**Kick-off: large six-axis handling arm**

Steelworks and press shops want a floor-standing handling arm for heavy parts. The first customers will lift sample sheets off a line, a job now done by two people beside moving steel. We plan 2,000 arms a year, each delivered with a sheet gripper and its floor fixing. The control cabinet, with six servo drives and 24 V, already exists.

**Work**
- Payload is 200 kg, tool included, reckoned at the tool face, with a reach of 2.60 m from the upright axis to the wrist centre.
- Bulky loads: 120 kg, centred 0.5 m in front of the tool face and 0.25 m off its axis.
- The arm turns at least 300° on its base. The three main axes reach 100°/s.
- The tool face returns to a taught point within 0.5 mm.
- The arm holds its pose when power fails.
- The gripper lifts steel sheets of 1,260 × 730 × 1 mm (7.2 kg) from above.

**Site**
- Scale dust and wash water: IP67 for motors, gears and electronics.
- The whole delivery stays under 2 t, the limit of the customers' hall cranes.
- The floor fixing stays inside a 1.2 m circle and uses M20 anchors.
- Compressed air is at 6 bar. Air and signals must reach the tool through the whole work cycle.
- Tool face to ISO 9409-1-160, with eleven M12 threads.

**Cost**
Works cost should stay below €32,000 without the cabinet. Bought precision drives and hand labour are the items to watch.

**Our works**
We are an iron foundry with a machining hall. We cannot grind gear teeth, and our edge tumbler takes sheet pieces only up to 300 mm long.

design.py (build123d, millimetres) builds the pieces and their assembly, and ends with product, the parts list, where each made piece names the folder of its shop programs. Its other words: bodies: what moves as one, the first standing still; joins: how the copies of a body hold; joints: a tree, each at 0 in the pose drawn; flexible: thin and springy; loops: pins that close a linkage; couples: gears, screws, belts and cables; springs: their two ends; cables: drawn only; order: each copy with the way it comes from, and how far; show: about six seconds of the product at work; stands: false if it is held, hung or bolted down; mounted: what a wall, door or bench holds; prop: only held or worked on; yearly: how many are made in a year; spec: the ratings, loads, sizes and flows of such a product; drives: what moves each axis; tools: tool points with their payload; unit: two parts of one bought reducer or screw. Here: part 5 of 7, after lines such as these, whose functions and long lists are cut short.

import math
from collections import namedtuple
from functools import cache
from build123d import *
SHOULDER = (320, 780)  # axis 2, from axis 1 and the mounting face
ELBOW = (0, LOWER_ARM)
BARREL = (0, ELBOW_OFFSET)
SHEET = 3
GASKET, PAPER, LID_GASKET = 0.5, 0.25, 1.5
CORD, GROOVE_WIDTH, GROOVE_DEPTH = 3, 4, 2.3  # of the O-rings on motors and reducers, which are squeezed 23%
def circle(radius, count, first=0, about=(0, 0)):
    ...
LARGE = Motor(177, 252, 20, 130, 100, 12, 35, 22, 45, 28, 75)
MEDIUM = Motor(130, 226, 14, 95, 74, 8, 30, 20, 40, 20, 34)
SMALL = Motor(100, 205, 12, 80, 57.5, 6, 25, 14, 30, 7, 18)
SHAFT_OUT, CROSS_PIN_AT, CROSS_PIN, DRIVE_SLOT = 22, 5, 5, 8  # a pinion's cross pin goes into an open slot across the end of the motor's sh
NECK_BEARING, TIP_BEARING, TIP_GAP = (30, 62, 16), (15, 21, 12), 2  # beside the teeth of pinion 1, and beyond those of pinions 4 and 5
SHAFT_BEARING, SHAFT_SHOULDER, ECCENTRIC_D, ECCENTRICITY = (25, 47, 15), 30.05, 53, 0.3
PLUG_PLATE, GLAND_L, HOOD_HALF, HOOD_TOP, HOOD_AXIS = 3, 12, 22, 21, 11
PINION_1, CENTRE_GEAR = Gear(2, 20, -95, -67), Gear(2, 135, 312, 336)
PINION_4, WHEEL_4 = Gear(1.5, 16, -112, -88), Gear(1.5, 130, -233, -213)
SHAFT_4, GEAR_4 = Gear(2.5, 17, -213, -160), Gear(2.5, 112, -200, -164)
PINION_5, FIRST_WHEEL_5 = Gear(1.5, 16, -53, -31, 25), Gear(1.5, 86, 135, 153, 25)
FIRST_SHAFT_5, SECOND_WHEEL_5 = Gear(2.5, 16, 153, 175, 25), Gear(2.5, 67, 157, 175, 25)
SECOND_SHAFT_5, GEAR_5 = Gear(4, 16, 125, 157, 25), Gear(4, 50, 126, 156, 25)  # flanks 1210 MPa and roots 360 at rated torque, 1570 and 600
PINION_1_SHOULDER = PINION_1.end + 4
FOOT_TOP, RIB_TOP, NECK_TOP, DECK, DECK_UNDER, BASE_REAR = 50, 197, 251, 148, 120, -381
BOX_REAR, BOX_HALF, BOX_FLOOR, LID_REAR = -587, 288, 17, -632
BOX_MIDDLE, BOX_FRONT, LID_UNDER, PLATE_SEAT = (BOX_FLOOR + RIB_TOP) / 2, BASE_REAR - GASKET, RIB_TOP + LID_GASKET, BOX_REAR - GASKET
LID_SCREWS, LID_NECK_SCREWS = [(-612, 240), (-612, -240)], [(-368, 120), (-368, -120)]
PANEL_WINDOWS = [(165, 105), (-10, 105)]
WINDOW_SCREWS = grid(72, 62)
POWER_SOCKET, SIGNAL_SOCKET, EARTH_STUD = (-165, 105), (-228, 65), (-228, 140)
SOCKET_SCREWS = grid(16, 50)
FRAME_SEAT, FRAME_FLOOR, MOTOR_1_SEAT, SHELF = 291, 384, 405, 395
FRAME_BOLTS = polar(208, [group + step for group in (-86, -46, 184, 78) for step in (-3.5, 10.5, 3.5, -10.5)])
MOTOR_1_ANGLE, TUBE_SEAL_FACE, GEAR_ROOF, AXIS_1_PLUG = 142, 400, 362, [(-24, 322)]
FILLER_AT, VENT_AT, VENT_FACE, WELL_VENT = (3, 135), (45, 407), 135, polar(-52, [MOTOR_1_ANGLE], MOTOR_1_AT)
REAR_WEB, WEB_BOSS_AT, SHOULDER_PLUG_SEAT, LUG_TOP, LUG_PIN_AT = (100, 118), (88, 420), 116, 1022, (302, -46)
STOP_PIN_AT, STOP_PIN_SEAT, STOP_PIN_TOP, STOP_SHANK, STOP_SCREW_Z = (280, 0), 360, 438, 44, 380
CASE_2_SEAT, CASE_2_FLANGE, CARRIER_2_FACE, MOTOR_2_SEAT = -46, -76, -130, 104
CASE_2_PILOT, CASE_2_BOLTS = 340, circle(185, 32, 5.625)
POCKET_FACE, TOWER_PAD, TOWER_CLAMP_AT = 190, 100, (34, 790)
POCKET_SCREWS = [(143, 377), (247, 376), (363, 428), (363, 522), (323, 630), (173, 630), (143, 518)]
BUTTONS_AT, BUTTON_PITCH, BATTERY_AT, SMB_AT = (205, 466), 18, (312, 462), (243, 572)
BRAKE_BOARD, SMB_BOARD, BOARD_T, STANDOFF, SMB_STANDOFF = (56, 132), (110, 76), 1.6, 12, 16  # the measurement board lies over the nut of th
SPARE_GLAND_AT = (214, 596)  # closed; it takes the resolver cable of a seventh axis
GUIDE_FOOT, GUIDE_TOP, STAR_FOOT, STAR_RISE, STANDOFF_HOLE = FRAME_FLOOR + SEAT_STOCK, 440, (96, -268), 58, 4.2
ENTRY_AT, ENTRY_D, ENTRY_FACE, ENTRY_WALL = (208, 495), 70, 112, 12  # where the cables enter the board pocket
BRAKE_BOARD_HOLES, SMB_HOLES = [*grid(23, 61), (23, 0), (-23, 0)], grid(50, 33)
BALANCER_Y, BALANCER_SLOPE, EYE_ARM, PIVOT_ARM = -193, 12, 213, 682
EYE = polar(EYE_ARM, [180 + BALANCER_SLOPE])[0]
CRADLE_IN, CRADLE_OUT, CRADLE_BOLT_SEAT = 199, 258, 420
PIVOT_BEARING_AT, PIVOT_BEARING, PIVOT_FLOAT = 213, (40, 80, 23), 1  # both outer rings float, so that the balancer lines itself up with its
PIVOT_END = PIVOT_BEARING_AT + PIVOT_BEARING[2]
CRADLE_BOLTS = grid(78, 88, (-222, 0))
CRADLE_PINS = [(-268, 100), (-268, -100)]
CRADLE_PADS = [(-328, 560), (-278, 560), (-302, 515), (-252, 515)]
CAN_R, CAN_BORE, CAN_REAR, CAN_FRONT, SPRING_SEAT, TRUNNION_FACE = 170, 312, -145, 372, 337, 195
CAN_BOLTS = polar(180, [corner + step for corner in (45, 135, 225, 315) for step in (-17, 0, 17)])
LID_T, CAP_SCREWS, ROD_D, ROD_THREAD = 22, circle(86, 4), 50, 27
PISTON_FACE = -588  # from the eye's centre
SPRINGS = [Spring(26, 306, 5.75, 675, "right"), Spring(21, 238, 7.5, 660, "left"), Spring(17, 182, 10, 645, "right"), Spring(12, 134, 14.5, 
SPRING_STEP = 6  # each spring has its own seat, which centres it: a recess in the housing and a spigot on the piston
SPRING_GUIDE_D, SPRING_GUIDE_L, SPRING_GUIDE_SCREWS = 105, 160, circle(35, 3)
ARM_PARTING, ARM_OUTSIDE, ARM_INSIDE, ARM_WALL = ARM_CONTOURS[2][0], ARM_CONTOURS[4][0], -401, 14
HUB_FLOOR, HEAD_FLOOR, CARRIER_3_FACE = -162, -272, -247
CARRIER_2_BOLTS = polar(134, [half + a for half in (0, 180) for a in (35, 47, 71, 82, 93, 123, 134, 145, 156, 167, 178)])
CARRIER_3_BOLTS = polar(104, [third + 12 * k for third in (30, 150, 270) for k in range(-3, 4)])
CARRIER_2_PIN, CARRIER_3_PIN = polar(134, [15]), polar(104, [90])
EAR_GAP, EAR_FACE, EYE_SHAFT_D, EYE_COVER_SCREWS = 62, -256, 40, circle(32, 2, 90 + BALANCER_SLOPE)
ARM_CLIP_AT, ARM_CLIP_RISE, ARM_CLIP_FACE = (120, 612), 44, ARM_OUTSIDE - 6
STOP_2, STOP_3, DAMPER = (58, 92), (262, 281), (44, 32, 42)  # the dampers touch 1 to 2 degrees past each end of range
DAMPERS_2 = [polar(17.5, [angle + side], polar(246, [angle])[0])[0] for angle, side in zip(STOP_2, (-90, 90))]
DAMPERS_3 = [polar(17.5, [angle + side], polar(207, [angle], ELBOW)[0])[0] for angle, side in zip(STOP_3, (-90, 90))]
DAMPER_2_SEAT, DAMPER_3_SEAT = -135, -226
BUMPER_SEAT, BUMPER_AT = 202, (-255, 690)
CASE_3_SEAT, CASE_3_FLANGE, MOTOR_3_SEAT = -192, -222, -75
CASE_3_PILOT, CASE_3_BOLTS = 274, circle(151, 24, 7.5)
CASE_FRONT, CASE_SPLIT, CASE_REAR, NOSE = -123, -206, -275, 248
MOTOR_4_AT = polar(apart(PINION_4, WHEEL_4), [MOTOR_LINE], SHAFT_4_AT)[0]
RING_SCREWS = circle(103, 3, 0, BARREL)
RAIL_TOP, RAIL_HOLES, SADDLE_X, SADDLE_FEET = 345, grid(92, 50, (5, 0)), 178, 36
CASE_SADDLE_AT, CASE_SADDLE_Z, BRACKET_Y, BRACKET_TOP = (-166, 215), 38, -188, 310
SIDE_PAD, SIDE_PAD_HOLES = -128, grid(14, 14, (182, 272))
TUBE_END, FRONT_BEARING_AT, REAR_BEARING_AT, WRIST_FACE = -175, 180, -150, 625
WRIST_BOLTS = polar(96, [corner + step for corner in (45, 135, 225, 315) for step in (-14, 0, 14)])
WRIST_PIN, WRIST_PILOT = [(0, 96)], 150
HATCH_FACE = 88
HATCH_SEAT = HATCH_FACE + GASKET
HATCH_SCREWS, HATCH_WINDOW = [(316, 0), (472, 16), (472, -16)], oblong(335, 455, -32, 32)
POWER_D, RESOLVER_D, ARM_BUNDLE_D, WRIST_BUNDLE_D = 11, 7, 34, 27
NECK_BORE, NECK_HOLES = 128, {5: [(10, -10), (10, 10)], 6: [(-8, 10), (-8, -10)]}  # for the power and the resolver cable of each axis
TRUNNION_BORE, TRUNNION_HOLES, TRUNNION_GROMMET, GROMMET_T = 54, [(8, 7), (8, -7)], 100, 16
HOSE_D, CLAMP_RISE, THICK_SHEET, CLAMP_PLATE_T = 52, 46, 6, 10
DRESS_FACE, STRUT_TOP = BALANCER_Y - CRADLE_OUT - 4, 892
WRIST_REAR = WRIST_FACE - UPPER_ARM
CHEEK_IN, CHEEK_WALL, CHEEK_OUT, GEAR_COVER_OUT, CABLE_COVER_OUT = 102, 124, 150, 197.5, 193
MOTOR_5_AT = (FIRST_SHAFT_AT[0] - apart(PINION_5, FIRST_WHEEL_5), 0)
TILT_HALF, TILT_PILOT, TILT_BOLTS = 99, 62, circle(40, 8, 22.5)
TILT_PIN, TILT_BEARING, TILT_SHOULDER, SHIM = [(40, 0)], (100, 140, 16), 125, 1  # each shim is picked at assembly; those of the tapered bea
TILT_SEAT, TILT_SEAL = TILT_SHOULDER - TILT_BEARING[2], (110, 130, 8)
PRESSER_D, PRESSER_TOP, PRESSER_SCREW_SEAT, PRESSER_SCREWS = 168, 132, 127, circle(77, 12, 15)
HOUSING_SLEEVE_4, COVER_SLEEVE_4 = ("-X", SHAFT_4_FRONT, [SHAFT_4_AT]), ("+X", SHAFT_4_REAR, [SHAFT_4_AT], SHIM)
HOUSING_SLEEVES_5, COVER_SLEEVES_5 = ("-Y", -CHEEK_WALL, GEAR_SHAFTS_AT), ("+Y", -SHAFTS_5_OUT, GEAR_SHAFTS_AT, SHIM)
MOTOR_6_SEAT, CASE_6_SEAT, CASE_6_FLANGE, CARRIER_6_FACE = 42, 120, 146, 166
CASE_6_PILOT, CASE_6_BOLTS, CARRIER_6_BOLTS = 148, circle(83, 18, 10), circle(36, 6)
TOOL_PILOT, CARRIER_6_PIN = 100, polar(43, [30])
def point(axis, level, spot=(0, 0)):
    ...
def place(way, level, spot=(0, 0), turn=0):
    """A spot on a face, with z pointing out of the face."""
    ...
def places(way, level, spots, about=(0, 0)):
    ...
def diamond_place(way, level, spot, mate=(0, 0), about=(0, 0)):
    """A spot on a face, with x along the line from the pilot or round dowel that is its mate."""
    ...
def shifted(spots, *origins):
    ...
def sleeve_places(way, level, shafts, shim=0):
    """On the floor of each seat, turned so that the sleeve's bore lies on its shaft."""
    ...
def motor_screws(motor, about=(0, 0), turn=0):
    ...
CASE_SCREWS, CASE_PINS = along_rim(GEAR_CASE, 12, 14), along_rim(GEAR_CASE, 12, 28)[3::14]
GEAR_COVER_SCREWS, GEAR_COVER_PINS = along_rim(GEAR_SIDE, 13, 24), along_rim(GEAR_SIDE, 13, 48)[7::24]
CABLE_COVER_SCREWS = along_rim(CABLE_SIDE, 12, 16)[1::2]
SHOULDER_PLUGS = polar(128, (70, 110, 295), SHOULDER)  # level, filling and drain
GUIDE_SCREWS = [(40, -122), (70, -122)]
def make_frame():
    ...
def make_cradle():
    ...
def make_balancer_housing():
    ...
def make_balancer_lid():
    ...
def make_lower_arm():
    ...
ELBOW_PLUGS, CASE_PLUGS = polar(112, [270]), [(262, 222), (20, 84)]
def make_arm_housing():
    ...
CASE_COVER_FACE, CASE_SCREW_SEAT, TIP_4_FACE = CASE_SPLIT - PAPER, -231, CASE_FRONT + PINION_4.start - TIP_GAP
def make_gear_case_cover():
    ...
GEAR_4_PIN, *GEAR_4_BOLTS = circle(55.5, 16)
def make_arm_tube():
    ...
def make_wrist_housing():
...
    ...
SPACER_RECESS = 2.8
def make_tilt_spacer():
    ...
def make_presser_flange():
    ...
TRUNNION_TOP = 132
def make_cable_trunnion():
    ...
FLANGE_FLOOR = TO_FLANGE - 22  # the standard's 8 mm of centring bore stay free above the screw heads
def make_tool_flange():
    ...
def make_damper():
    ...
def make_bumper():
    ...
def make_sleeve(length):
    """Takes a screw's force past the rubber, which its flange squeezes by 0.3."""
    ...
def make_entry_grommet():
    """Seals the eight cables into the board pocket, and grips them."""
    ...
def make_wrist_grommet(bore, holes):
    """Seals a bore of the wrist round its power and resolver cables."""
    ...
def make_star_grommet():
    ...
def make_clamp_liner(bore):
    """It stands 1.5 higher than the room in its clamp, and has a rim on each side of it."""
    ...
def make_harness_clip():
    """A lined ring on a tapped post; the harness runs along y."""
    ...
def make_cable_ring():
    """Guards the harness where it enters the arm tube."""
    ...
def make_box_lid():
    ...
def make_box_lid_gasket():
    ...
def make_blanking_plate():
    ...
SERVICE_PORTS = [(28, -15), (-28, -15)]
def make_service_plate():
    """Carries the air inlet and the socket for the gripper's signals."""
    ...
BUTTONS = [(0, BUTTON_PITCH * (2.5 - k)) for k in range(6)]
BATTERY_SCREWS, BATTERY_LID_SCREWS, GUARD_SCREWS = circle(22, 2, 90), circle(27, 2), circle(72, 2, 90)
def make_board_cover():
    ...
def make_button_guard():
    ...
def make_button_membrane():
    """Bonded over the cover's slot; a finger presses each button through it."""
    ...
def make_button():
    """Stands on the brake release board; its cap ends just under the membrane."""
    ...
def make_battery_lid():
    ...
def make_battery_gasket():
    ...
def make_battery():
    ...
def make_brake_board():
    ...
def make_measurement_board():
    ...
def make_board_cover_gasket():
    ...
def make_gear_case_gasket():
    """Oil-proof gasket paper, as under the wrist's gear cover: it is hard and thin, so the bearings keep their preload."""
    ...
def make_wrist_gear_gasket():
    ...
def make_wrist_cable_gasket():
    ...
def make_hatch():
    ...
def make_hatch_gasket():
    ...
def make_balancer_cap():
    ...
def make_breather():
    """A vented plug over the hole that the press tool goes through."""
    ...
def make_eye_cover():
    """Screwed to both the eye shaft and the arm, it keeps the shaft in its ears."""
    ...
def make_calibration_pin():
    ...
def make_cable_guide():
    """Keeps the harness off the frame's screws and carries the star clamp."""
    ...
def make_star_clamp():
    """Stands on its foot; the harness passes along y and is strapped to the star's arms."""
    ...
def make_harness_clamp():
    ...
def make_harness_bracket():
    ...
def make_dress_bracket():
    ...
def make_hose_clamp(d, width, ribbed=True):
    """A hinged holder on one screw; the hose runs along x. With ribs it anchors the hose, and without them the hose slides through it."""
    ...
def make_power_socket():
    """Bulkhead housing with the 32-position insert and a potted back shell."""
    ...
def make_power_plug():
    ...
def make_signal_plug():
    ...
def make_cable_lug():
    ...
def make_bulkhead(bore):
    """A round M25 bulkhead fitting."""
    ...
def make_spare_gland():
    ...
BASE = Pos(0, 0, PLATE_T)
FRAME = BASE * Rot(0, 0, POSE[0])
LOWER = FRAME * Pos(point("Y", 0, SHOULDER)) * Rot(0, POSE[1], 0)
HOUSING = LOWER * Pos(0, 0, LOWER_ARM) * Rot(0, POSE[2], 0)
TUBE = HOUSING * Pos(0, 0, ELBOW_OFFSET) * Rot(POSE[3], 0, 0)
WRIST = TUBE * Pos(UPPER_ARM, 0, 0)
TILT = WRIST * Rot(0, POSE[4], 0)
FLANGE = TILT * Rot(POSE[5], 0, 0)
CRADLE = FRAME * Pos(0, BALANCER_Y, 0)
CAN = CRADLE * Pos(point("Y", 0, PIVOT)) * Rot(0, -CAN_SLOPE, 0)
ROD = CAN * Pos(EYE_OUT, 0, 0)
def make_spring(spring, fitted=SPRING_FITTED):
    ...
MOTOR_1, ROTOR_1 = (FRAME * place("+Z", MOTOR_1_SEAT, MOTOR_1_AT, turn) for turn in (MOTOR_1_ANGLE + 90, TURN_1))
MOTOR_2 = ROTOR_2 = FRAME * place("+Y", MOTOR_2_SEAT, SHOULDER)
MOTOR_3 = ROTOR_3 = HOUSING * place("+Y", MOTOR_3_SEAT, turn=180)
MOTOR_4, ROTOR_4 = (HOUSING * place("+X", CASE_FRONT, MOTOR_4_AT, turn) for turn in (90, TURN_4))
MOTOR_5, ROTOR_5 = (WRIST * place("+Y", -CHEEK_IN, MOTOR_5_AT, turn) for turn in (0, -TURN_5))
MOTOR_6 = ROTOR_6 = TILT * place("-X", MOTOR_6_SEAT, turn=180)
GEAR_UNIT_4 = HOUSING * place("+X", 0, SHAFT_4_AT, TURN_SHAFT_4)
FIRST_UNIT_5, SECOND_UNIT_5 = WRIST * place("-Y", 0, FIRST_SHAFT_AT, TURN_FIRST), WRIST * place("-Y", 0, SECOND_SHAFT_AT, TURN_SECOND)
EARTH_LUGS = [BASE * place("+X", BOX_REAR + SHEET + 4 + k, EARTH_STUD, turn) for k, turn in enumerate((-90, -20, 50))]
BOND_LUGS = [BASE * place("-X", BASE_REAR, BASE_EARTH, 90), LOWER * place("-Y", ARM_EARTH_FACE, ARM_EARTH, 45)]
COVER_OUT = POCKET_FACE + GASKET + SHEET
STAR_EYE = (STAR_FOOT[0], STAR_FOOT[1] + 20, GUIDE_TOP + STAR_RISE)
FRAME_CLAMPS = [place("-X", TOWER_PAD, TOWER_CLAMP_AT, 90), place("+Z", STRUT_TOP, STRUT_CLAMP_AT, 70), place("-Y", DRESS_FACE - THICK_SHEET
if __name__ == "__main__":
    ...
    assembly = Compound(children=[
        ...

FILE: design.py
        BASE * place("-X", PLATE_SEAT, PANEL_WINDOWS[0]) * make_blanking_plate(),  # Blanking plate-1
        BASE * place("+X", PLATE_SEAT - SHEET, PANEL_WINDOWS[1]) * make_service_plate(),  # Service plate-1
        *[BASE * spot * make_bulkhead(12.5) for spot in places("-X", PLATE_SEAT - SHEET, SERVICE_PORTS[:1], PANEL_WINDOWS[1])],  # Air inlet
        *[BASE * spot * make_bulkhead(20) for spot in places("-X", PLATE_SEAT - SHEET, SERVICE_PORTS[1:], PANEL_WINDOWS[1])],  # Signal socket
        *[BASE * spot * make_nut(25, 30, 5) for spot in places("+X", PLATE_SEAT, SERVICE_PORTS, PANEL_WINDOWS[1])],  # Socket nut
        BASE * place("-X", BOX_REAR, SIGNAL_SOCKET) * make_bulkhead(20),  # Signal socket-2
        BASE * place("+X", BOX_REAR + SHEET, SIGNAL_SOCKET) * make_nut(25, 30, 5),  # Socket nut-3
        BASE * place("-X", BOX_REAR, POWER_SOCKET) * make_power_socket(),  # Power socket-1
        *[BASE * spot * make_button_screw(5, 12) for spot in places("-X", BOX_REAR - 4, SOCKET_SCREWS, POWER_SOCKET)],  # Plate screw
        *[BASE * spot * make_button_screw(5, 12) for spot in places("-X", PLATE_SEAT - SHEET, shifted(WINDOW_SCREWS, *PANEL_WINDOWS))],  # Plate screw
        *[BASE * spot * make_cap_screw(6, 20) for spot in places("-X", BOX_REAR, [EARTH_STUD])],  # Earth screw
        *[lug * make_cable_lug() for lug in EARTH_LUGS + BOND_LUGS],  # Earth lug
        *[lug * Pos(0, 0, 1) * make_cap_screw(6, 10) for lug in BOND_LUGS],  # Bonding screw
        EARTH_LUGS[-1] * Pos(0, 0, 1) * make_lock_nut(6, 10, 5.2, 7),  # Earth nut-1
        BASE * place("-X", BOX_REAR, SIGNAL_SOCKET) * make_signal_plug(),  # Signal plug-1
        BASE * place("-X", BOX_REAR, POWER_SOCKET) * make_power_plug(),  # Power plug-1
        BASE * Pos(0, 0, RIB_TOP) * make_box_lid_gasket(),  # Box lid gasket-1
        BASE * make_box_lid(),  # Box lid-1
        *[BASE * spot * make_button_screw(6, 12) for spot in places("+Z", LID_UNDER + SHEET, LID_SCREWS + LID_NECK_SCREWS)],  # Box screw
        FRAME * Pos(0, 0, GEAR_ROOF) * make_inner_ring(140, 175, 18),  # Centre gear bearing inner ring-1
        FRAME * Pos(0, 0, GEAR_ROOF) * make_outer_ring(140, 175, 18),  # Centre gear bearing outer ring-1
        FRAME * make_frame(),  # Frame-1
        FRAME * Pos(*STOP_PIN_AT) * make_stop_pin(),  # Stop pin-1
        *[FRAME * spot * make_cap_screw(8, 40) for spot in places("+X", 330, [(0, STOP_SCREW_Z)])],  # Stop pin screw
        *[FRAME * spot * make_cap_screw(12, 110) for spot in places("+Z", FRAME_FLOOR, FRAME_BOLTS)],  # Case 1 screw
        FRAME * Pos(0, 0, TUBE_SEAL_FACE - 12) * make_lip_seal(110, 130, 12),  # Tube seal-1
        BASE * Pos(0, 0, TUBE_TOP) * make_protection_ring(),  # Protection ring-1
        BASE * Pos(0, 0, TUBE_TOP + sum(RING_GROOVE[1:]) / 2) * make_o_ring(94.5, 2),  # Gripping O-ring-1
        MOTOR_1 * make_motor_stator(LARGE),  # Large motor stator-1
        ROTOR_1 * make_motor_rotor(LARGE),  # Large motor rotor-1
        *[MOTOR_1 * spot * make_motor_bearing(LARGE) for spot in [Pos(0, 0, 6), Pos(0, 0, motor_levels(LARGE)[2])]],  # Large motor bearing
        MOTOR_1 * make_motor_brake(LARGE),  # Large motor brake-1
        MOTOR_1 * Pos(0, 0, motor_levels(LARGE)[3] + 8) * make_resolver(),  # Large motor resolver-1
        MOTOR_1 * make_motor_lid(LARGE),  # Large motor lid-1
        MOTOR_1 * plug_place(LARGE) * make_motor_plug(LARGE),  # Large motor plug-1
        *[MOTOR_1 * plug_place(LARGE) * spot * make_cap_screw(4, 8) for spot in places("+Z", PLUG_PLATE, PLUG_SCREWS)],  # Motor plug screw
        ROTOR_1 * make_pinion(LARGE, PINION_1),  # Pinion 1-1
        ROTOR_1 * Pos(0, 0, PINION_1_SHOULDER) * make_inner_ring(*NECK_BEARING),  # Pinion bearing inner ring-1
        ROTOR_1 * Pos(0, 0, PINION_1_SHOULDER) * make_outer_ring(*NECK_BEARING),  # Pinion bearing outer ring-1
        ROTOR_1 * place("+Y", 0, (0, CROSS_PIN_AT - SHAFT_OUT)) * make_cross_pin(LARGE),  # Large motor cross pin-1
        MOTOR_1 * Pos(0, 0, GROOVE_DEPTH / 2) * make_o_ring(LARGE.pilot + CORD, CORD),  # Large motor O-ring-1
        *[MOTOR_1 * spot * make_cap_screw(12, 35) for spot in places("+Z", LARGE.flange, motor_screws(LARGE))],  # Large motor screw
        *[FRAME * spot * make_oil_plug() for spot in places("+Y", 235, AXIS_1_PLUG)],  # Oil plug
        *[FRAME * spot * make_oil_plug() for spot in places("+Y", SHOULDER_PLUG_SEAT, SHOULDER_PLUGS)],  # Oil plug
        *[FRAME * spot * make_oil_plug() for spot in (place("+Y", VENT_FACE, VENT_AT), place("+Z", MOTOR_1_SEAT, FILLER_AT))],  # Oil plug
        FRAME * Pos(*LUG_PIN_AT, LUG_TOP) * make_calibration_pin(),  # Calibration pin-2
        FRAME * make_cable_guide(),  # Cable guide-1
        *[FRAME * spot * make_cap_screw(6, 16) for spot in places("+Z", GUIDE_FOOT + THICK_SHEET, GUIDE_SCREWS)],  # Cable guide screw
        FRAME * Pos(*STAR_FOOT, GUIDE_TOP) * make_star_clamp(),  # Star clamp-1
        *[FRAME * spot * make_cap_screw(6, 10) for spot in places("+Z", GUIDE_TOP + SHEET, circle(14, 2), STAR_FOOT)],  # Short screw
        FRAME * Pos(*STAR_EYE) * Rot(-90, 0, 0) * make_star_grommet(),  # Star grommet-1
        FRAME * Pos(point("Y", 0, ENTRY_AT)) * make_entry_grommet(),  # Entry grommet-1
        FRAME * place("-Y", CASE_2_SEAT, SHOULDER) * make_reducer_case(REDUCER_2),  # Reducer 2 case-1
        LOWER * place("-Y", CASE_2_SEAT) * make_reducer_carrier(REDUCER_2),  # Reducer 2 carrier-1
        FRAME * place("-Y", CASE_2_SEAT, SHOULDER) * Pos(0, 0, PILOT_RING_AT) * make_o_ring(pilot_ring(REDUCER_2), CORD),  # Reducer 2 O-ring-1
        *[FRAME * spot * make_cap_screw(12, 50) for spot in places("-Y", CASE_2_FLANGE, CASE_2_BOLTS, SHOULDER)],  # Case 2 screw
        LOWER * make_lower_arm(),  # Lower arm-1
        LOWER * diamond_place("+Y", CARRIER_2_FACE, *CARRIER_2_PIN) * make_diamond_pin(),  # Diamond pin-2
        LOWER * diamond_place("+Y", CARRIER_3_FACE, *CARRIER_3_PIN, about=ELBOW) * make_diamond_pin(),  # Diamond pin-3
        *[LOWER * spot * make_damper() for spot in [place("+Y", DAMPER_2_SEAT, spot, -angle) for spot, angle in zip(DAMPERS_2, STOP_2)]],  # Damper

        *[LOWER * spot * make_sleeve(10) for spot in places("+Y", DAMPER_2_SEAT, DAMPERS_2)],  # Damper sleeve
        *[LOWER * spot * make_cap_screw(8, 20) for spot in places("+Y", DAMPER_2_SEAT + 10, DAMPERS_2)],  # Damper screw
        *[LOWER * spot * make_damper() for spot in [place("+Y", DAMPER_3_SEAT, spot, -angle) for spot, angle in zip(DAMPERS_3, STOP_3)]],  # Damper
        *[LOWER * spot * make_sleeve(10) for spot in places("+Y", DAMPER_3_SEAT, DAMPERS_3)],  # Damper sleeve
        *[LOWER * spot * make_cap_screw(8, 20) for spot in places("+Y", DAMPER_3_SEAT + 10, DAMPERS_3)],  # Damper screw
        LOWER * place("+X", BUMPER_SEAT, BUMPER_AT) * make_bumper(),  # Bumper-1
        LOWER * place("+X", BUMPER_SEAT, BUMPER_AT) * make_sleeve(4),  # Bumper sleeve-1
        *[LOWER * spot * make_button_screw(8, 16) for spot in places("+X", BUMPER_SEAT + 4, [BUMPER_AT])],  # Bumper screw
        LOWER * place("+Y", ARM_INSIDE, ARM_CLIP_AT) * make_harness_clip(),  # Harness clip-1
        *[LOWER * spot * make_button_screw(8, 30) for spot in places("-Y", ARM_CLIP_FACE, [ARM_CLIP_AT])],  # Harness clip screw
        *[LOWER * spot * make_cap_screw(16, 55) for spot in places("-Y", HUB_FLOOR, CARRIER_2_BOLTS)],  # Carrier 2 screw
        MOTOR_2 * make_motor_stator(LARGE),  # Large motor stator-2
        ROTOR_2 * make_motor_rotor(LARGE),  # Large motor rotor-2
        *[MOTOR_2 * spot * make_motor_bearing(LARGE) for spot in [Pos(0, 0, 6), Pos(0, 0, motor_levels(LARGE)[2])]],  # Large motor bearing
        MOTOR_2 * make_motor_brake(LARGE),  # Large motor brake-2
        MOTOR_2 * Pos(0, 0, motor_levels(LARGE)[3] + 8) * make_resolver(),  # Large motor resolver-2
        MOTOR_2 * make_motor_lid(LARGE),  # Large motor lid-2
        MOTOR_2 * plug_place(LARGE) * make_motor_plug(LARGE),  # Large motor plug-2
        *[MOTOR_2 * plug_place(LARGE) * spot * make_cap_screw(4, 8) for spot in places("+Z", PLUG_PLATE, PLUG_SCREWS)],  # Motor plug screw
        ROTOR_2 * make_input_gear(LARGE, REDUCER_2),  # Reducer 2 input gear-1
        ROTOR_2 * place("+Y", 0, (0, CROSS_PIN_AT - SHAFT_OUT)) * make_cross_pin(LARGE),  # Large motor cross pin-2
        MOTOR_2 * Pos(0, 0, GROOVE_DEPTH / 2) * make_o_ring(LARGE.pilot + CORD, CORD),  # Large motor O-ring-2
        *[MOTOR_2 * spot * make_cap_screw(12, 35) for spot in places("+Z", LARGE.flange, motor_screws(LARGE))],  # Large motor screw
        FRAME * place("-Y", POCKET_FACE + GASKET) * make_board_cover_gasket(),  # Board cover gasket-1
        FRAME * place("-Y", COVER_OUT) * make_board_cover(),  # Board cover-1
        *[FRAME * spot * make_standoff(STANDOFF) for spot in places("-Y", COVER_OUT, BRAKE_BOARD_HOLES, BUTTONS_AT)],  # Standoff
        *[FRAME * spot * make_standoff(SMB_STANDOFF) for spot in places("-Y", COVER_OUT, SMB_HOLES, SMB_AT)],  # Long standoff
        FRAME * place("+Y", COVER_OUT, SPARE_GLAND_AT) * make_spare_gland(),  # Spare gland-1
        FRAME * place("-Y", COVER_OUT - SHEET, SPARE_GLAND_AT) * make_nut(12, 15, 3),  # Gland nut-1
        *[FRAME * spot * make_blind_nut() for spot in places("-Y", COVER_OUT - SHEET, shifted(BATTERY_LID_SCREWS, BATTERY_AT) + shifted(GUARD_SCREWS, BUTTONS_AT))],  # Blind nut
        FRAME * place("+Y", COVER_OUT - STANDOFF - BOARD_T, BUTTONS_AT) * make_brake_board(),  # Brake release board-1
        *[FRAME * spot * make_button() for spot in places("+Y", COVER_OUT - STANDOFF, BUTTONS, BUTTONS_AT)],  # Push button
        FRAME * place("-Y", COVER_OUT - SMB_STANDOFF, SMB_AT) * make_measurement_board(),  # Measurement board-1
        *[FRAME * spot * make_cap_screw(3, 6) for spot in places("-Y", COVER_OUT - STANDOFF - BOARD_T, BRAKE_BOARD_HOLES, BUTTONS_AT)],  # Board screw
        *[FRAME * spot * make_cap_screw(3, 6) for spot in places("-Y", COVER_OUT - SMB_STANDOFF - BOARD_T, SMB_HOLES, SMB_AT)],  # Board screw
        FRAME * place("+Y", COVER_OUT, BUTTONS_AT) * make_button_membrane(),  # Button membrane-1
        FRAME * place("+Y", COVER_OUT + GASKET, BUTTONS_AT) * make_button_guard(),  # Button guard-1
        FRAME * place("+Y", COVER_OUT + GASKET, BATTERY_AT) * make_battery_lid(),  # Battery lid-1
        FRAME * place("+Y", COVER_OUT, BATTERY_AT) * make_battery_gasket(),  # Battery gasket-1
        FRAME * place("+Y", COVER_OUT, BATTERY_AT) * make_battery(),  # Battery pack-1
        *[FRAME * spot * make_button_screw(5, 12) for spot in places("+Y", COVER_OUT + GASKET + SHEET, BATTERY_SCREWS, BATTERY_AT)],  # Plate screw
        *[FRAME * spot * make_button_screw(5, 12) for spot in places("+Y", COVER_OUT + GASKET + SHEET, shifted(BATTERY_LID_SCREWS, BATTERY_AT) + shifted(GUARD_SCREWS, BUTTONS_AT))],  # Plate screw
        *[FRAME * spot * make_button_screw(6, 12) for spot in places("+Y", COVER_OUT, POCKET_SCREWS)],  # Box screw
        CRADLE * place("+Z", SHELF, CRADLE_PINS[1]) * make_pin(10, 12, 8),  # Dowel pin-1
        CRADLE * diamond_place("+Z", SHELF, *CRADLE_PINS) * make_diamond_pin(),  # Diamond pin-4
        CRADLE * make_cradle(),  # Cradle-1
        *[CRADLE * spot * make_cap_screw(16, 50) for spot in places("+Z", CRADLE_BOLT_SEAT, CRADLE_BOLTS)],  # Cradle screw
        CAN * make_balancer_housing(),  # Balancer housing-1
        CAN * place("+X", 0) * make_rod_guide(),  # Rod guide-1
        *[CAN * spot * make_cap_screw(8, 25) for spot in places("+X", 386, CAP_SCREWS)],  # Guide screw
        CAN * place("+X", BUSH_AT) * make_ring(ROD_D + 0.08, 55.06, WIPER_AT - BUSH_AT),  # Guide bush-1
        CAN * place("+X", WIPER_AT) * make_wiper(),  # Rod wiper-1
        CAN * place("-X", SPRING_SEAT) * make_spring(SPRINGS[0]),  # Outer spring-1
        CAN * place("-X", SPRING_SEAT + SPRING_STEP) * make_spring(SPRINGS[1]),  # Second spring-1
        CAN * place("-X", SPRING_SEAT + 2 * SPRING_STEP) * make_spring(SPRINGS[2]),  # Third spring-1
        CAN * place("-X", SPRING_SEAT + 3 * SPRING_STEP) * make_spring(SPRINGS[3]),  # Inner spring-1
        ROD * place("+X", 0) * make_piston_rod(),  # Piston rod-1
        ROD * place("+X", 0) * make_piston(),  # Piston-1
        ROD * place("+X", 0) * make_spring_guide(),  # Spring guide-1
        *[ROD * spot * make_cap_screw(6, 60) for spot in places("-X", PISTON_FACE - PISTON_T, SPRING_GUIDE_SCREWS)],  # Spring guide screw
        ROD * place("-X", PISTON_FACE - PISTON_T) * make_nut(ROD_THREAD, 41, 24),  # Piston nut-1
        ROD * make_rod_eye(),  # Rod eye-1
        ROD * place("+Y", -11.5) * make_inner_ring(40, 80, 23),  # Eye bearing inner ring-1
        ROD * place("+Y", -11.5) * make_outer_ring(40, 80, 23),  # Eye bearing outer ring-1
        ROD * place("+Y", 0) * make_seal_holder(),  # Seal holder-1
        ROD * place("+Y", 0) * make_eye_spacer(),  # Eye spacer-1
        ROD * place("+Y", 16) * make_lip_seal(50, 68, 8),  # Eye seal-1
        ROD * place("-Y", 0) * make_seal_holder(),  # Seal holder-2
        ROD * place("-Y", 0) * make_eye_spacer(),  # Eye spacer-2
        ROD * place("-Y", -16) * make_lip_seal(50, 68, 8),  # Eye seal-2
        CAN * make_balancer_lid(),  # Balancer lid-1
        *[CAN * spot * make_cap_screw(12, 40) for spot in places("-X", CAN_REAR - LID_T, CAN_BOLTS)],  # Balancer lid screw
        CAN * place("-X", CAN_REAR - LID_T - 2) * make_balancer_cap(),  # Balancer cap-1
        *[CAN * spot * make_cap_screw(8, 16) for spot in places("-X", CAN_REAR - LID_T - 2 - THICK_SHEET, CAP_SCREWS)],  # Bracket screw
        CAN * place("-X", CAN_REAR - LID_T - 2) * make_breather(),  # Breather-1
        LOWER * place("-Y", BALANCER_Y, EYE) * make_eye_shaft(),  # Eye shaft-1
        LOWER * place("-Y", EAR_FACE, EYE) * make_eye_cover(),  # Eye cover-1
        *[LOWER * spot * make_cap_screw(10, 20) for spot in places("-Y", EAR_FACE - THICK_SHEET, [EYE])],  # Pad screw
        *[LOWER * spot * make_button_screw(6, 16) for spot in places("-Y", EAR_FACE - THICK_SHEET, EYE_COVER_SCREWS, EYE)],  # Eye cover screw
        CAN * place("+Y", 0) * Pos(0, 0, CRADLE_IN + 2) * make_lip_seal(55, 70, 8),  # Pivot seal-1
        CAN * place("+Y", 0) * make_pivot_pin(),  # Pivot pin-1
        CAN * place("+Y", 0) * Pos(0, 0, PIVOT_BEARING_AT) * make_inner_ring(*PIVOT_BEARING),  # Pivot bearing inner ring-1
        CAN * place("+Y", 0) * Pos(0, 0, PIVOT_BEARING_AT) * make_outer_ring(*PIVOT_BEARING),  # Pivot bearing outer ring-1
        CAN * place("+Y", 0) * Pos(0, 0, PIVOT_END) * make_ring(17, 50, 3),  # Pivot washer-1
        CAN * place("+Y", 0) * Pos(0, 0, PIVOT_END + 3) * make_cap_screw(16, 80),  # Pivot screw-1
        CAN * place("+Y", 0) * Pos(0, 0, PIVOT_END + PIVOT_FLOAT) * make_circlip(),  # Circlip-1
        CAN * place("+Y", 0) * Pos(0, 0, CRADLE_OUT) * make_sealing_cap(80, 10),  # Pivot cap-1
        CAN * place("-Y", 0) * Pos(0, 0, CRADLE_IN + 2) * make_lip_seal(55, 70, 8),  # Pivot seal-2
        CAN * place("-Y", 0) * make_pivot_pin(),  # Pivot pin-2
        CAN * place("-Y", 0) * Pos(0, 0, PIVOT_BEARING_AT) * make_inner_ring(*PIVOT_BEARING),  # Pivot bearing inner ring-2
        CAN * place("-Y", 0) * Pos(0, 0, PIVOT_BEARING_AT) * make_outer_ring(*PIVOT_BEARING),  # Pivot bearing outer ring-2
        CAN * place("-Y", 0) * Pos(0, 0, PIVOT_END) * make_ring(17, 50, 3),  # Pivot washer-2
        CAN * place("-Y", 0) * Pos(0, 0, PIVOT_END + 3) * make_cap_screw(16, 80),  # Pivot screw-2
        CAN * place("-Y", 0) * Pos(0, 0, PIVOT_END + PIVOT_FLOAT) * make_circlip(),  # Circlip-2
        CAN * place("-Y", 0) * Pos(0, 0, CRADLE_OUT) * make_sealing_cap(80, 10),  # Pivot cap-2
        HOUSING * make_arm_housing(),  # Arm housing-1
        *[HOUSING * spot * make_eccentric_sleeve() for spot in sleeve_places(*HOUSING_SLEEVE_4)],  # Eccentric sleeve
        TUBE * make_arm_tube(),  # Arm tube-1
        TUBE * place("+X", NOSE - 17) * make_lip_seal(180, 210, 15),  # Nose seal-1
        TUBE * place("+X", FRONT_BEARING_AT) * make_inner_ring(150, 210, 38),  # Front tube bearing inner ring-1
        TUBE * place("+X", FRONT_BEARING_AT) * make_outer_ring(150, 210, 38),  # Front tube bearing outer ring-1
        TUBE * diamond_place("-X", TUBE_END, GEAR_4_PIN) * make_diamond_pin(),  # Diamond pin-5
        TUBE * place("+X", WRIST_FACE, *WRIST_PIN) * make_pin(10, 12, 8),  # Dowel pin-2
        TUBE * place("+X", REAR_BEARING_AT) * make_inner_ring(130, 180, 32),  # Rear tube bearing inner ring-1
        TUBE * place("+X", REAR_BEARING_AT) * make_outer_ring(130, 180, 32),  # Rear tube bearing outer ring-1
        GEAR_UNIT_4 * Pos(0, 0, GEAR_SHAFT_4[3]) * make_inner_ring(*SHAFT_BEARING),  # Gear shaft bearing inner ring-1
        GEAR_UNIT_4 * Pos(0, 0, GEAR_SHAFT_4[3]) * make_outer_ring(*SHAFT_BEARING),  # Gear shaft bearing outer ring-1
        TUBE * place("-X", REAR_BEARING_AT) * make_ring(130.2, 159.8, SHIM),  # Tube shim-1
        TUBE * place("+X", TUBE_END + GROOVE_DEPTH / 2) * make_o_ring(88, CORD),  # Axis 4 gear O-ring-1
        TUBE * place("+X", 0) * make_gear_4(),  # Axis 4 gear-1
        *[TUBE * spot * make_cap_screw(8, 40) for spot in places("-X", GEAR_4.start, GEAR_4_BOLTS)],  # Axis 4 gear screw
        GEAR_UNIT_4 * make_gear_shaft(*GEAR_SHAFT_4),  # Axis 4 intermediate shaft-1
        GEAR_UNIT_4 * key_place(WHEEL_4) * make_key(*HUBS[WHEEL_4].key),  # Key-1
        GEAR_UNIT_4 * make_wheel(WHEEL_4),  # Axis 4 intermediate wheel-1
        GEAR_UNIT_4 * Pos(0, 0, GEAR_SHAFT_4[2] - 15) * make_inner_ring(*SHAFT_BEARING),  # Gear shaft bearing inner ring-2
        GEAR_UNIT_4 * Pos(0, 0, GEAR_SHAFT_4[2] - 15) * make_outer_ring(*SHAFT_BEARING),  # Gear shaft bearing outer ring-2
        GEAR_UNIT_4 * Pos(0, 0, GEAR_SHAFT_4[2] - 15 - SHIM) * make_ring(37.1, 46.9, SHIM),  # Gear shaft shim-1
        HOUSING * place("-X", CASE_SPLIT, CASE_PINS[1]) * make_pin(10, 12, 8),  # Dowel pin-3
        HOUSING * diamond_place("-X", CASE_SPLIT, *CASE_PINS) * make_diamond_pin(),  # Diamond pin-6
        HOUSING * place("+X", CASE_COVER_FACE) * make_gear_case_gasket(),  # Gear case gasket-1
        HOUSING * make_gear_case_cover(),  # Gear case cover-1
        *[HOUSING * spot * make_eccentric_sleeve() for spot in sleeve_places(*COVER_SLEEVE_4)],  # Eccentric sleeve
        HOUSING * place("-X", TIP_4_FACE, MOTOR_4_AT) * make_tip_bearing(),  # Pinion needle bearing-1
        *[HOUSING * spot * make_washer_screw(8, 40) for spot in places("-X", CASE_SCREW_SEAT, CASE_SCREWS)],  # Gear case screw
        HOUSING * place("-X", CASE_REAR + 7, BARREL) * make_lip_seal(95, 115, 8),  # Rear seal-1
        HOUSING * place("-X", CASE_REAR - 2, BARREL) * make_cable_ring(),  # Cable ring-1
        *[HOUSING * spot * make_ring(6.4, 18, 1.6) for spot in places("-X", CASE_REAR - 2 - SHEET, RING_SCREWS)],  # Ring washer
        *[HOUSING * spot * make_cap_screw(6, 12) for spot in places("-X", CASE_REAR - 3.6 - SHEET, RING_SCREWS)],  # Clamp screw
        *[HOUSING * spot * make_oil_plug() for spot in places("-X", CASE_REAR + 1, CASE_PLUGS)],  # Oil plug
        *[HOUSING * spot * make_oil_plug() for spot in places("+Y", MOTOR_3_SEAT, ELBOW_PLUGS)],  # Oil plug
        HOUSING * place("-Y", CASE_3_SEAT) * make_reducer_case(REDUCER_3),  # Reducer 3 case-1
        LOWER * place("-Y", CASE_3_SEAT, ELBOW) * make_reducer_carrier(REDUCER_3),  # Reducer 3 carrier-1
        HOUSING * place("-Y", CASE_3_SEAT) * Pos(0, 0, PILOT_RING_AT) * make_o_ring(pilot_ring(REDUCER_3), CORD),  # Reducer 3 O-ring-1
        *[HOUSING * spot * make_cap_screw(12, 50) for spot in places("-Y", CASE_3_FLANGE, CASE_3_BOLTS)],  # Case 3 screw
        MOTOR_3 * make_motor_stator(LARGE),  # Large motor stator-3
        ROTOR_3 * make_motor_rotor(LARGE),  # Large motor rotor-3
        *[MOTOR_3 * spot * make_motor_bearing(LARGE) for spot in [Pos(0, 0, 6), Pos(0, 0, motor_levels(LARGE)[2])]],  # Large motor bearing
        MOTOR_3 * make_motor_brake(LARGE),  # Large motor brake-3
        MOTOR_3 * Pos(0, 0, motor_levels(LARGE)[3] + 8) * make_resolver(),  # Large motor resolver-3
        MOTOR_3 * make_motor_lid(LARGE),  # Large motor lid-3
        MOTOR_3 * plug_place(LARGE) * make_motor_plug(LARGE),  # Large motor plug-3
        *[MOTOR_3 * plug_place(LARGE) * spot * make_cap_screw(4, 8) for spot in places("+Z", PLUG_PLATE, PLUG_SCREWS)],  # Motor plug screw
        ROTOR_3 * make_input_gear(LARGE, REDUCER_3),  # Reducer 3 input gear-1
        ROTOR_3 * place("+Y", 0, (0, CROSS_PIN_AT - SHAFT_OUT)) * make_cross_pin(LARGE),  # Large motor cross pin-3
        MOTOR_3 * Pos(0, 0, GROOVE_DEPTH / 2) * make_o_ring(LARGE.pilot + CORD, CORD),  # Large motor O-ring-3
        *[MOTOR_3 * spot * make_cap_screw(12, 35) for spot in places("+Z", LARGE.flange, motor_screws(LARGE))],  # Large motor screw
        MOTOR_4 * make_motor_stator(MEDIUM),  # Medium motor stator-1
        ROTOR_4 * make_motor_rotor(MEDIUM),  # Medium motor rotor-1
        *[MOTOR_4 * spot * make_motor_bearing(MEDIUM) for spot in [Pos(0, 0, 6), Pos(0, 0, motor_levels(MEDIUM)[2])]],  # Medium motor bearing
        MOTOR_4 * make_motor_brake(MEDIUM),  # Medium motor brake-1
        MOTOR_4 * Pos(0, 0, motor_levels(MEDIUM)[3] + 8) * make_resolver(),  # Medium motor resolver-1
        MOTOR_4 * make_motor_lid(MEDIUM),  # Medium motor lid-1
        MOTOR_4 * plug_place(MEDIUM) * make_motor_plug(MEDIUM),  # Medium motor plug-1
        *[MOTOR_4 * plug_place(MEDIUM) * spot * make_cap_screw(4, 8) for spot in places("+Z", PLUG_PLATE, PLUG_SCREWS)],  # Motor plug screw
        ROTOR_4 * make_pinion(MEDIUM, PINION_4),  # Pinion 4-1
        ROTOR_4 * place("+Y", 0, (0, CROSS_PIN_AT - SHAFT_OUT)) * make_cross_pin(MEDIUM),  # Medium motor cross pin-1
        MOTOR_4 * Pos(0, 0, GROOVE_DEPTH / 2) * make_o_ring(MEDIUM.pilot + CORD, CORD),  # Medium motor O-ring-1
        *[MOTOR_4 * spot * make_cap_screw(8, 25) for spot in places("+Z", MEDIUM.flange, motor_screws(MEDIUM))],  # Medium motor screw
        *[LOWER * spot * make_cap_screw(12, 45) for spot in places("-Y", HEAD_FLOOR, CARRIER_3_BOLTS, ELBOW)],  # Carrier 3 screw
        WRIST * make_wrist_housing(),  # Wrist housing-1
        *[WRIST * spot * make_eccentric_sleeve() for spot in sleeve_places(*HOUSING_SLEEVES_5)],  # Eccentric sleeve
        WRIST * place("+Y", 0) * place("-Z", TILT_SEAT - 0.5) * make_lip_seal(*TILT_SEAL),  # Tilt seal-1
        TILT * place("+Y", 0) * make_tilt_spacer(),  # Tilt spacer-1
        TILT * place("+Y", 0) * Pos(0, 0, TILT_SEAT - SPACER_RECESS / 2) * make_o_ring(TILT_BEARING[0], 2),  # Spacer O-ring-1
        WRIST * place("+Y", 0) * Pos(0, 0, TILT_SEAT) * make_inner_ring(*TILT_BEARING),  # Tilt bearing inner ring-1
        WRIST * place("+Y", 0) * Pos(0, 0, TILT_SEAT) * make_outer_ring(*TILT_BEARING),  # Tilt bearing outer ring-1
        WRIST * place("+Y", 0) * make_presser_flange(),  # Presser flange-1
        *[WRIST * spot * make_cap_screw(5, 12) for spot in places("+Y", PRESSER_SCREW_SEAT, PRESSER_SCREWS)],  # Presser screw
        WRIST * place("-Y", 0) * place("-Z", TILT_SEAT - 0.5) * make_lip_seal(*TILT_SEAL),  # Tilt seal-2
        TILT * place("-Y", 0) * make_tilt_spacer(),  # Tilt spacer-2
        TILT * place("-Y", 0) * Pos(0, 0, TILT_SEAT - SPACER_RECESS / 2) * make_o_ring(TILT_BEARING[0], 2),  # Spacer O-ring-2
        WRIST * place("-Y", 0) * Pos(0, 0, TILT_SEAT) * make_inner_ring(*TILT_BEARING),  # Tilt bearing inner ring-2
        WRIST * place("-Y", 0) * Pos(0, 0, TILT_SEAT) * make_outer_ring(*TILT_BEARING),  # Tilt bearing outer ring-2
        WRIST * place("-Y", 0) * make_presser_flange(),  # Presser flange-2
        *[WRIST * spot * make_cap_screw(5, 12) for spot in places("-Y", -PRESSER_SCREW_SEAT, PRESSER_SCREWS)],  # Presser screw
        TILT * make_tilt_housing(),  # Tilt housing-1
        *[TILT * spot * make_oil_plug() for spot in places("+Z", 79, [(74, 0)])],  # Oil plug
        TILT * place("+X", CASE_6_SEAT) * make_reducer_case(REDUCER_6),  # Reducer 6 case-1
        FLANGE * place("+X", CASE_6_SEAT) * make_reducer_carrier(REDUCER_6),  # Reducer 6 carrier-1
        TILT * place("+X", CASE_6_SEAT) * Pos(0, 0, PILOT_RING_AT) * make_o_ring(pilot_ring(REDUCER_6), CORD),  # Reducer 6 O-ring-1
        *[TILT * spot * make_cap_screw(8, 40) for spot in places("+X", CASE_6_FLANGE, CASE_6_BOLTS)],  # Case 6 screw
        MOTOR_6 * make_motor_stator(SMALL),  # Small motor stator-1
        ROTOR_6 * make_motor_rotor(SMALL),  # Small motor rotor-1
        *[MOTOR_6 * spot * make_motor_bearing(SMALL) for spot in [Pos(0, 0, 6), Pos(0, 0, motor_levels(SMALL)[2])]],  # Small motor bearing
        MOTOR_6 * make_motor_brake(SMALL),  # Small motor brake-1
        MOTOR_6 * Pos(0, 0, motor_levels(SMALL)[3] + 8) * make_resolver(),  # Small motor resolver-1
        MOTOR_6 * make_motor_lid(SMALL),  # Small motor lid-1
        MOTOR_6 * plug_place(SMALL) * make_motor_plug(SMALL),  # Small motor plug-1
        *[MOTOR_6 * plug_place(SMALL) * spot * make_cap_screw(4, 8) for spot in places("+Z", PLUG_PLATE, PLUG_SCREWS)],  # Motor plug screw
        ROTOR_6 * make_input_gear(SMALL, REDUCER_6),  # Reducer 6 input gear-1
        ROTOR_6 * place("+Y", 0, (0, CROSS_PIN_AT - SHAFT_OUT)) * make_cross_pin(SMALL),  # Small motor cross pin-1
        MOTOR_6 * Pos(0, 0, GROOVE_DEPTH / 2) * make_o_ring(SMALL.pilot + CORD, CORD),  # Small motor O-ring-1
        *[MOTOR_6 * spot * make_cap_screw(6, 20) for spot in places("+Z", SMALL.flange, motor_screws(SMALL))],  # Small motor screw
        TILT * place("+Y", TILT_SHOULDER) * make_ring(100.2, 119.8, SHIM),  # Tilt shim-1
        TILT * place("+Y", 0) * make_cable_trunnion(),  # Cable trunnion-1
        TILT * place("-Y", TRUNNION_GROMMET + GROMMET_T) * make_wrist_grommet(TRUNNION_BORE, TRUNNION_HOLES),  # Trunnion grommet-1
        WRIST * place("+X", WRIST_REAR) * make_wrist_grommet(NECK_BORE, NECK_HOLES[5] + NECK_HOLES[6]),  # Neck grommet-1
        *[TILT * spot * make_cap_screw(10, 45) for spot in places("+Y", TRUNNION_TOP, TILT_BOLTS)],  # Trunnion screw
        TILT * diamond_place("-Y", -TILT_HALF, *TILT_PIN) * make_diamond_pin(),  # Diamond pin-7
        FIRST_UNIT_5 * Pos(0, 0, CHEEK_WALL - 15) * make_inner_ring(*SHAFT_BEARING),  # Gear shaft bearing inner ring-3
        FIRST_UNIT_5 * Pos(0, 0, CHEEK_WALL - 15) * make_outer_ring(*SHAFT_BEARING),  # Gear shaft bearing outer ring-3
        SECOND_UNIT_5 * Pos(0, 0, CHEEK_WALL - 15) * make_inner_ring(*SHAFT_BEARING),  # Gear shaft bearing inner ring-4
        SECOND_UNIT_5 * Pos(0, 0, CHEEK_WALL - 15) * make_outer_ring(*SHAFT_BEARING),  # Gear shaft bearing outer ring-4
        TILT * place("-Y", 0) * make_gear_5(),  # Axis 5 gear-1
        *[TILT * spot * make_cap_screw(10, 55) for spot in places("-Y", -GEAR_5_FLOOR, TILT_BOLTS)],  # Axis 5 gear screw
        TILT * place("-Y", -GEAR_5.end) * make_sealing_cap(GEAR_5_CAP, 12),  # Axis 5 gear cap-1
        FIRST_UNIT_5 * make_gear_shaft(*FIRST_GEAR_SHAFT_5),  # Axis 5 first shaft-1
        FIRST_UNIT_5 * key_place(FIRST_WHEEL_5) * make_key(*HUBS[FIRST_WHEEL_5].key),  # Key-2
        FIRST_UNIT_5 * make_wheel(FIRST_WHEEL_5),  # Axis 5 first wheel-1
        SECOND_UNIT_5 * make_gear_shaft(*SECOND_GEAR_SHAFT_5),  # Axis 5 second shaft-1
        SECOND_UNIT_5 * key_place(SECOND_WHEEL_5) * make_key(*HUBS[SECOND_WHEEL_5].key),  # Wide key-1

        SECOND_UNIT_5 * make_wheel(SECOND_WHEEL_5),  # Axis 5 second wheel-1
        FIRST_UNIT_5 * Pos(0, 0, FIRST_GEAR_SHAFT_5[3]) * make_inner_ring(*SHAFT_BEARING),  # Gear shaft bearing inner ring-5
        FIRST_UNIT_5 * Pos(0, 0, FIRST_GEAR_SHAFT_5[3]) * make_outer_ring(*SHAFT_BEARING),  # Gear shaft bearing outer ring-5
        FIRST_UNIT_5 * Pos(0, 0, FIRST_GEAR_SHAFT_5[3] + 15) * make_ring(37.1, 46.9, SHIM),  # Gear shaft shim-2
        SECOND_UNIT_5 * Pos(0, 0, SECOND_GEAR_SHAFT_5[3]) * make_inner_ring(*SHAFT_BEARING),  # Gear shaft bearing inner ring-6
        SECOND_UNIT_5 * Pos(0, 0, SECOND_GEAR_SHAFT_5[3]) * make_outer_ring(*SHAFT_BEARING),  # Gear shaft bearing outer ring-6
        SECOND_UNIT_5 * Pos(0, 0, SECOND_GEAR_SHAFT_5[3] + 15) * make_ring(37.1, 46.9, SHIM),  # Gear shaft shim-3
        MOTOR_5 * make_motor_stator(MEDIUM),  # Medium motor stator-2
        ROTOR_5 * make_motor_rotor(MEDIUM),  # Medium motor rotor-2
        *[MOTOR_5 * spot * make_motor_bearing(MEDIUM) for spot in [Pos(0, 0, 6), Pos(0, 0, motor_levels(MEDIUM)[2])]],  # Medium motor bearing
        MOTOR_5 * make_motor_brake(MEDIUM),  # Medium motor brake-2
        MOTOR_5 * Pos(0, 0, motor_levels(MEDIUM)[3] + 8) * make_resolver(),  # Medium motor resolver-2
        MOTOR_5 * make_motor_lid(MEDIUM),  # Medium motor lid-2
        MOTOR_5 * plug_place(MEDIUM) * make_motor_plug(MEDIUM),  # Medium motor plug-2
        *[MOTOR_5 * plug_place(MEDIUM) * spot * make_cap_screw(4, 8) for spot in places("+Z", PLUG_PLATE, PLUG_SCREWS)],  # Motor plug screw
        ROTOR_5 * make_pinion(MEDIUM, PINION_5),  # Pinion 5-1
        ROTOR_5 * place("+Y", 0, (0, CROSS_PIN_AT - SHAFT_OUT)) * make_cross_pin(MEDIUM),  # Medium motor cross pin-2
        MOTOR_5 * Pos(0, 0, GROOVE_DEPTH / 2) * make_o_ring(MEDIUM.pilot + CORD, CORD),  # Medium motor O-ring-2
        *[MOTOR_5 * spot * make_cap_screw(8, 25) for spot in places("+Z", MEDIUM.flange, motor_screws(MEDIUM))],  # Medium motor screw
        WRIST * place("-Y", -CHEEK_OUT, GEAR_COVER_PINS[1]) * make_pin(10, 12, 8),  # Dowel pin-4
        WRIST * diamond_place("-Y", -CHEEK_OUT, *GEAR_COVER_PINS) * make_diamond_pin(),  # Diamond pin-8
        WRIST * place("-Y", -CHEEK_OUT) * make_wrist_gear_gasket(),  # Wrist gear gasket-1
        WRIST * make_wrist_gear_cover(),  # Wrist gear cover-1
        *[WRIST * spot * make_eccentric_sleeve() for spot in sleeve_places(*COVER_SLEEVES_5)],  # Eccentric sleeve
        WRIST * place("-Y", TIP_5_FACE, MOTOR_5_AT) * make_tip_bearing(),  # Pinion needle bearing-2
        *[WRIST * spot * make_washer_screw(8, 30) for spot in places("-Y", GEAR_SCREW_SEAT, GEAR_COVER_SCREWS)],  # Gear cover screw
        *[WRIST * spot * make_oil_plug() for spot in places("-Y", WRIST_PLUG_SEAT, WRIST_PLUGS)],  # Oil plug
        *[TUBE * spot * make_cap_screw(12, 40) for spot in places("-X", WRIST_FACE - 22, WRIST_BOLTS[:6])],  # Wrist screw
        *[TUBE * spot * make_cap_screw(12, 40) for spot in places("-X", WRIST_FACE - 22, WRIST_BOLTS[6:])],  # Wrist screw
        WRIST * place("-Y", CABLE_COVER_FACE) * make_wrist_cable_gasket(),  # Wrist cable gasket-1
        WRIST * make_wrist_cable_cover(),  # Wrist cable cover-1
        *[WRIST * spot * make_washer_screw(6, 25) for spot in places("+Y", CABLE_SCREW_SEAT, CABLE_COVER_SCREWS)],  # Cable cover screw
        *[TUBE * place("-Y", level) * make_hatch_gasket() for level in (HATCH_SEAT, -HATCH_FACE)],  # Hatch gasket
        TUBE * place("-Y", HATCH_SEAT + SHEET) * make_hatch(),  # Tube hatch-1
        *[TUBE * spot * make_button_screw(5, 12) for spot in places("+Y", HATCH_SEAT + SHEET, HATCH_SCREWS)],  # Plate screw
        TUBE * place("-Y", -HATCH_SEAT) * make_hatch(),  # Tube hatch-2
        *[TUBE * spot * make_button_screw(5, 12) for spot in places("-Y", -HATCH_SEAT - SHEET, HATCH_SCREWS)],  # Plate screw
        FLANGE * diamond_place("+X", CARRIER_6_FACE, *CARRIER_6_PIN) * make_diamond_pin(),  # Diamond pin-9
        FLANGE * place("+X", 0) * make_tool_flange(),  # Tool flange-1
        *[FLANGE * spot * make_cap_screw(14, 30) for spot in places("+X", FLANGE_FLOOR, CARRIER_6_BOLTS)],  # Carrier 6 screw
        HOUSING * make_harness_bracket(),  # Harness bracket-1
        *[HOUSING * spot * make_clinch_nut() for spot in places("-Z", BRACKET_TOP - SHEET, circle(SADDLE_FEET, 2), (SADDLE_X, BRACKET_Y))],  # Clinch nut
        *[HOUSING * spot * make_cap_screw(8, 16) for spot in places("-Y", SIDE_PAD - SHEET, SIDE_PAD_HOLES)],  # Bracket screw
        HOUSING * place("+Z", BRACKET_TOP, (SADDLE_X, BRACKET_Y)) * make_clamp_liner(ARM_BUNDLE_D),  # Arm harness liner-1
        HOUSING * place("+Z", BRACKET_TOP, (SADDLE_X, BRACKET_Y)) * make_harness_clamp(),  # Harness clamp-1
        *[HOUSING * place("+Z", BRACKET_TOP, (SADDLE_X, BRACKET_Y)) * spot * make_cap_screw(6, 12) for spot in places("+Z", SHEET, circle(SADDLE_FEET, 2))],  # Clamp screw
        HOUSING * place("+Z", RAIL_TOP, (SADDLE_X, 0)) * make_clamp_liner(ARM_BUNDLE_D),  # Arm harness liner-2
        HOUSING * place("+Z", RAIL_TOP, (SADDLE_X, 0)) * make_harness_clamp(),  # Harness clamp-2
        *[HOUSING * place("+Z", RAIL_TOP, (SADDLE_X, 0)) * spot * make_cap_screw(6, 12) for spot in places("+Z", SHEET, circle(SADDLE_FEET, 2))],  # Clamp screw
        HOUSING * place("-Z", CASE_SADDLE_Z, CASE_SADDLE_AT, 90) * make_clamp_liner(WRIST_BUNDLE_D),  # Wrist harness liner-1
        HOUSING * place("-Z", CASE_SADDLE_Z, CASE_SADDLE_AT, 90) * make_harness_clamp(),  # Harness clamp-3
        *[HOUSING * place("-Z", CASE_SADDLE_Z, CASE_SADDLE_AT, 90) * spot * make_cap_screw(6, 12) for spot in places("+Z", SHEET, circle(SADDLE_FEET, 2))],  # Clamp screw
        FRAME * make_dress_bracket(),  # Dress bracket-1
        *[FRAME * spot * make_cap_screw(10, 20) for spot in places("-Y", DRESS_FACE - THICK_SHEET, CRADLE_PADS)],  # Pad screw
        FRAME * FRAME_CLAMPS[0] * make_hose_clamp(84, 40),  # Hose holder-1
        FRAME * FRAME_CLAMPS[0] * Pos(0, 0, 6) * make_cap_screw(10, 16),  # Short holder screw-1
        FRAME * FRAME_CLAMPS[1] * make_hose_clamp(84, 40),  # Hose holder-2
        FRAME * FRAME_CLAMPS[1] * Pos(0, 0, 6) * make_cap_screw(10, 25),  # Holder screw-1
        FRAME * FRAME_CLAMPS[1] * place("-Z", -THICK_SHEET) * make_lock_nut(10, 16, 8.4, 11.4),  # Holder nut-1
        FRAME * FRAME_CLAMPS[2] * make_hose_clamp(84, 40),  # Hose holder-3
        FRAME * FRAME_CLAMPS[2] * Pos(0, 0, 6) * make_cap_screw(10, 25),  # Holder screw-2
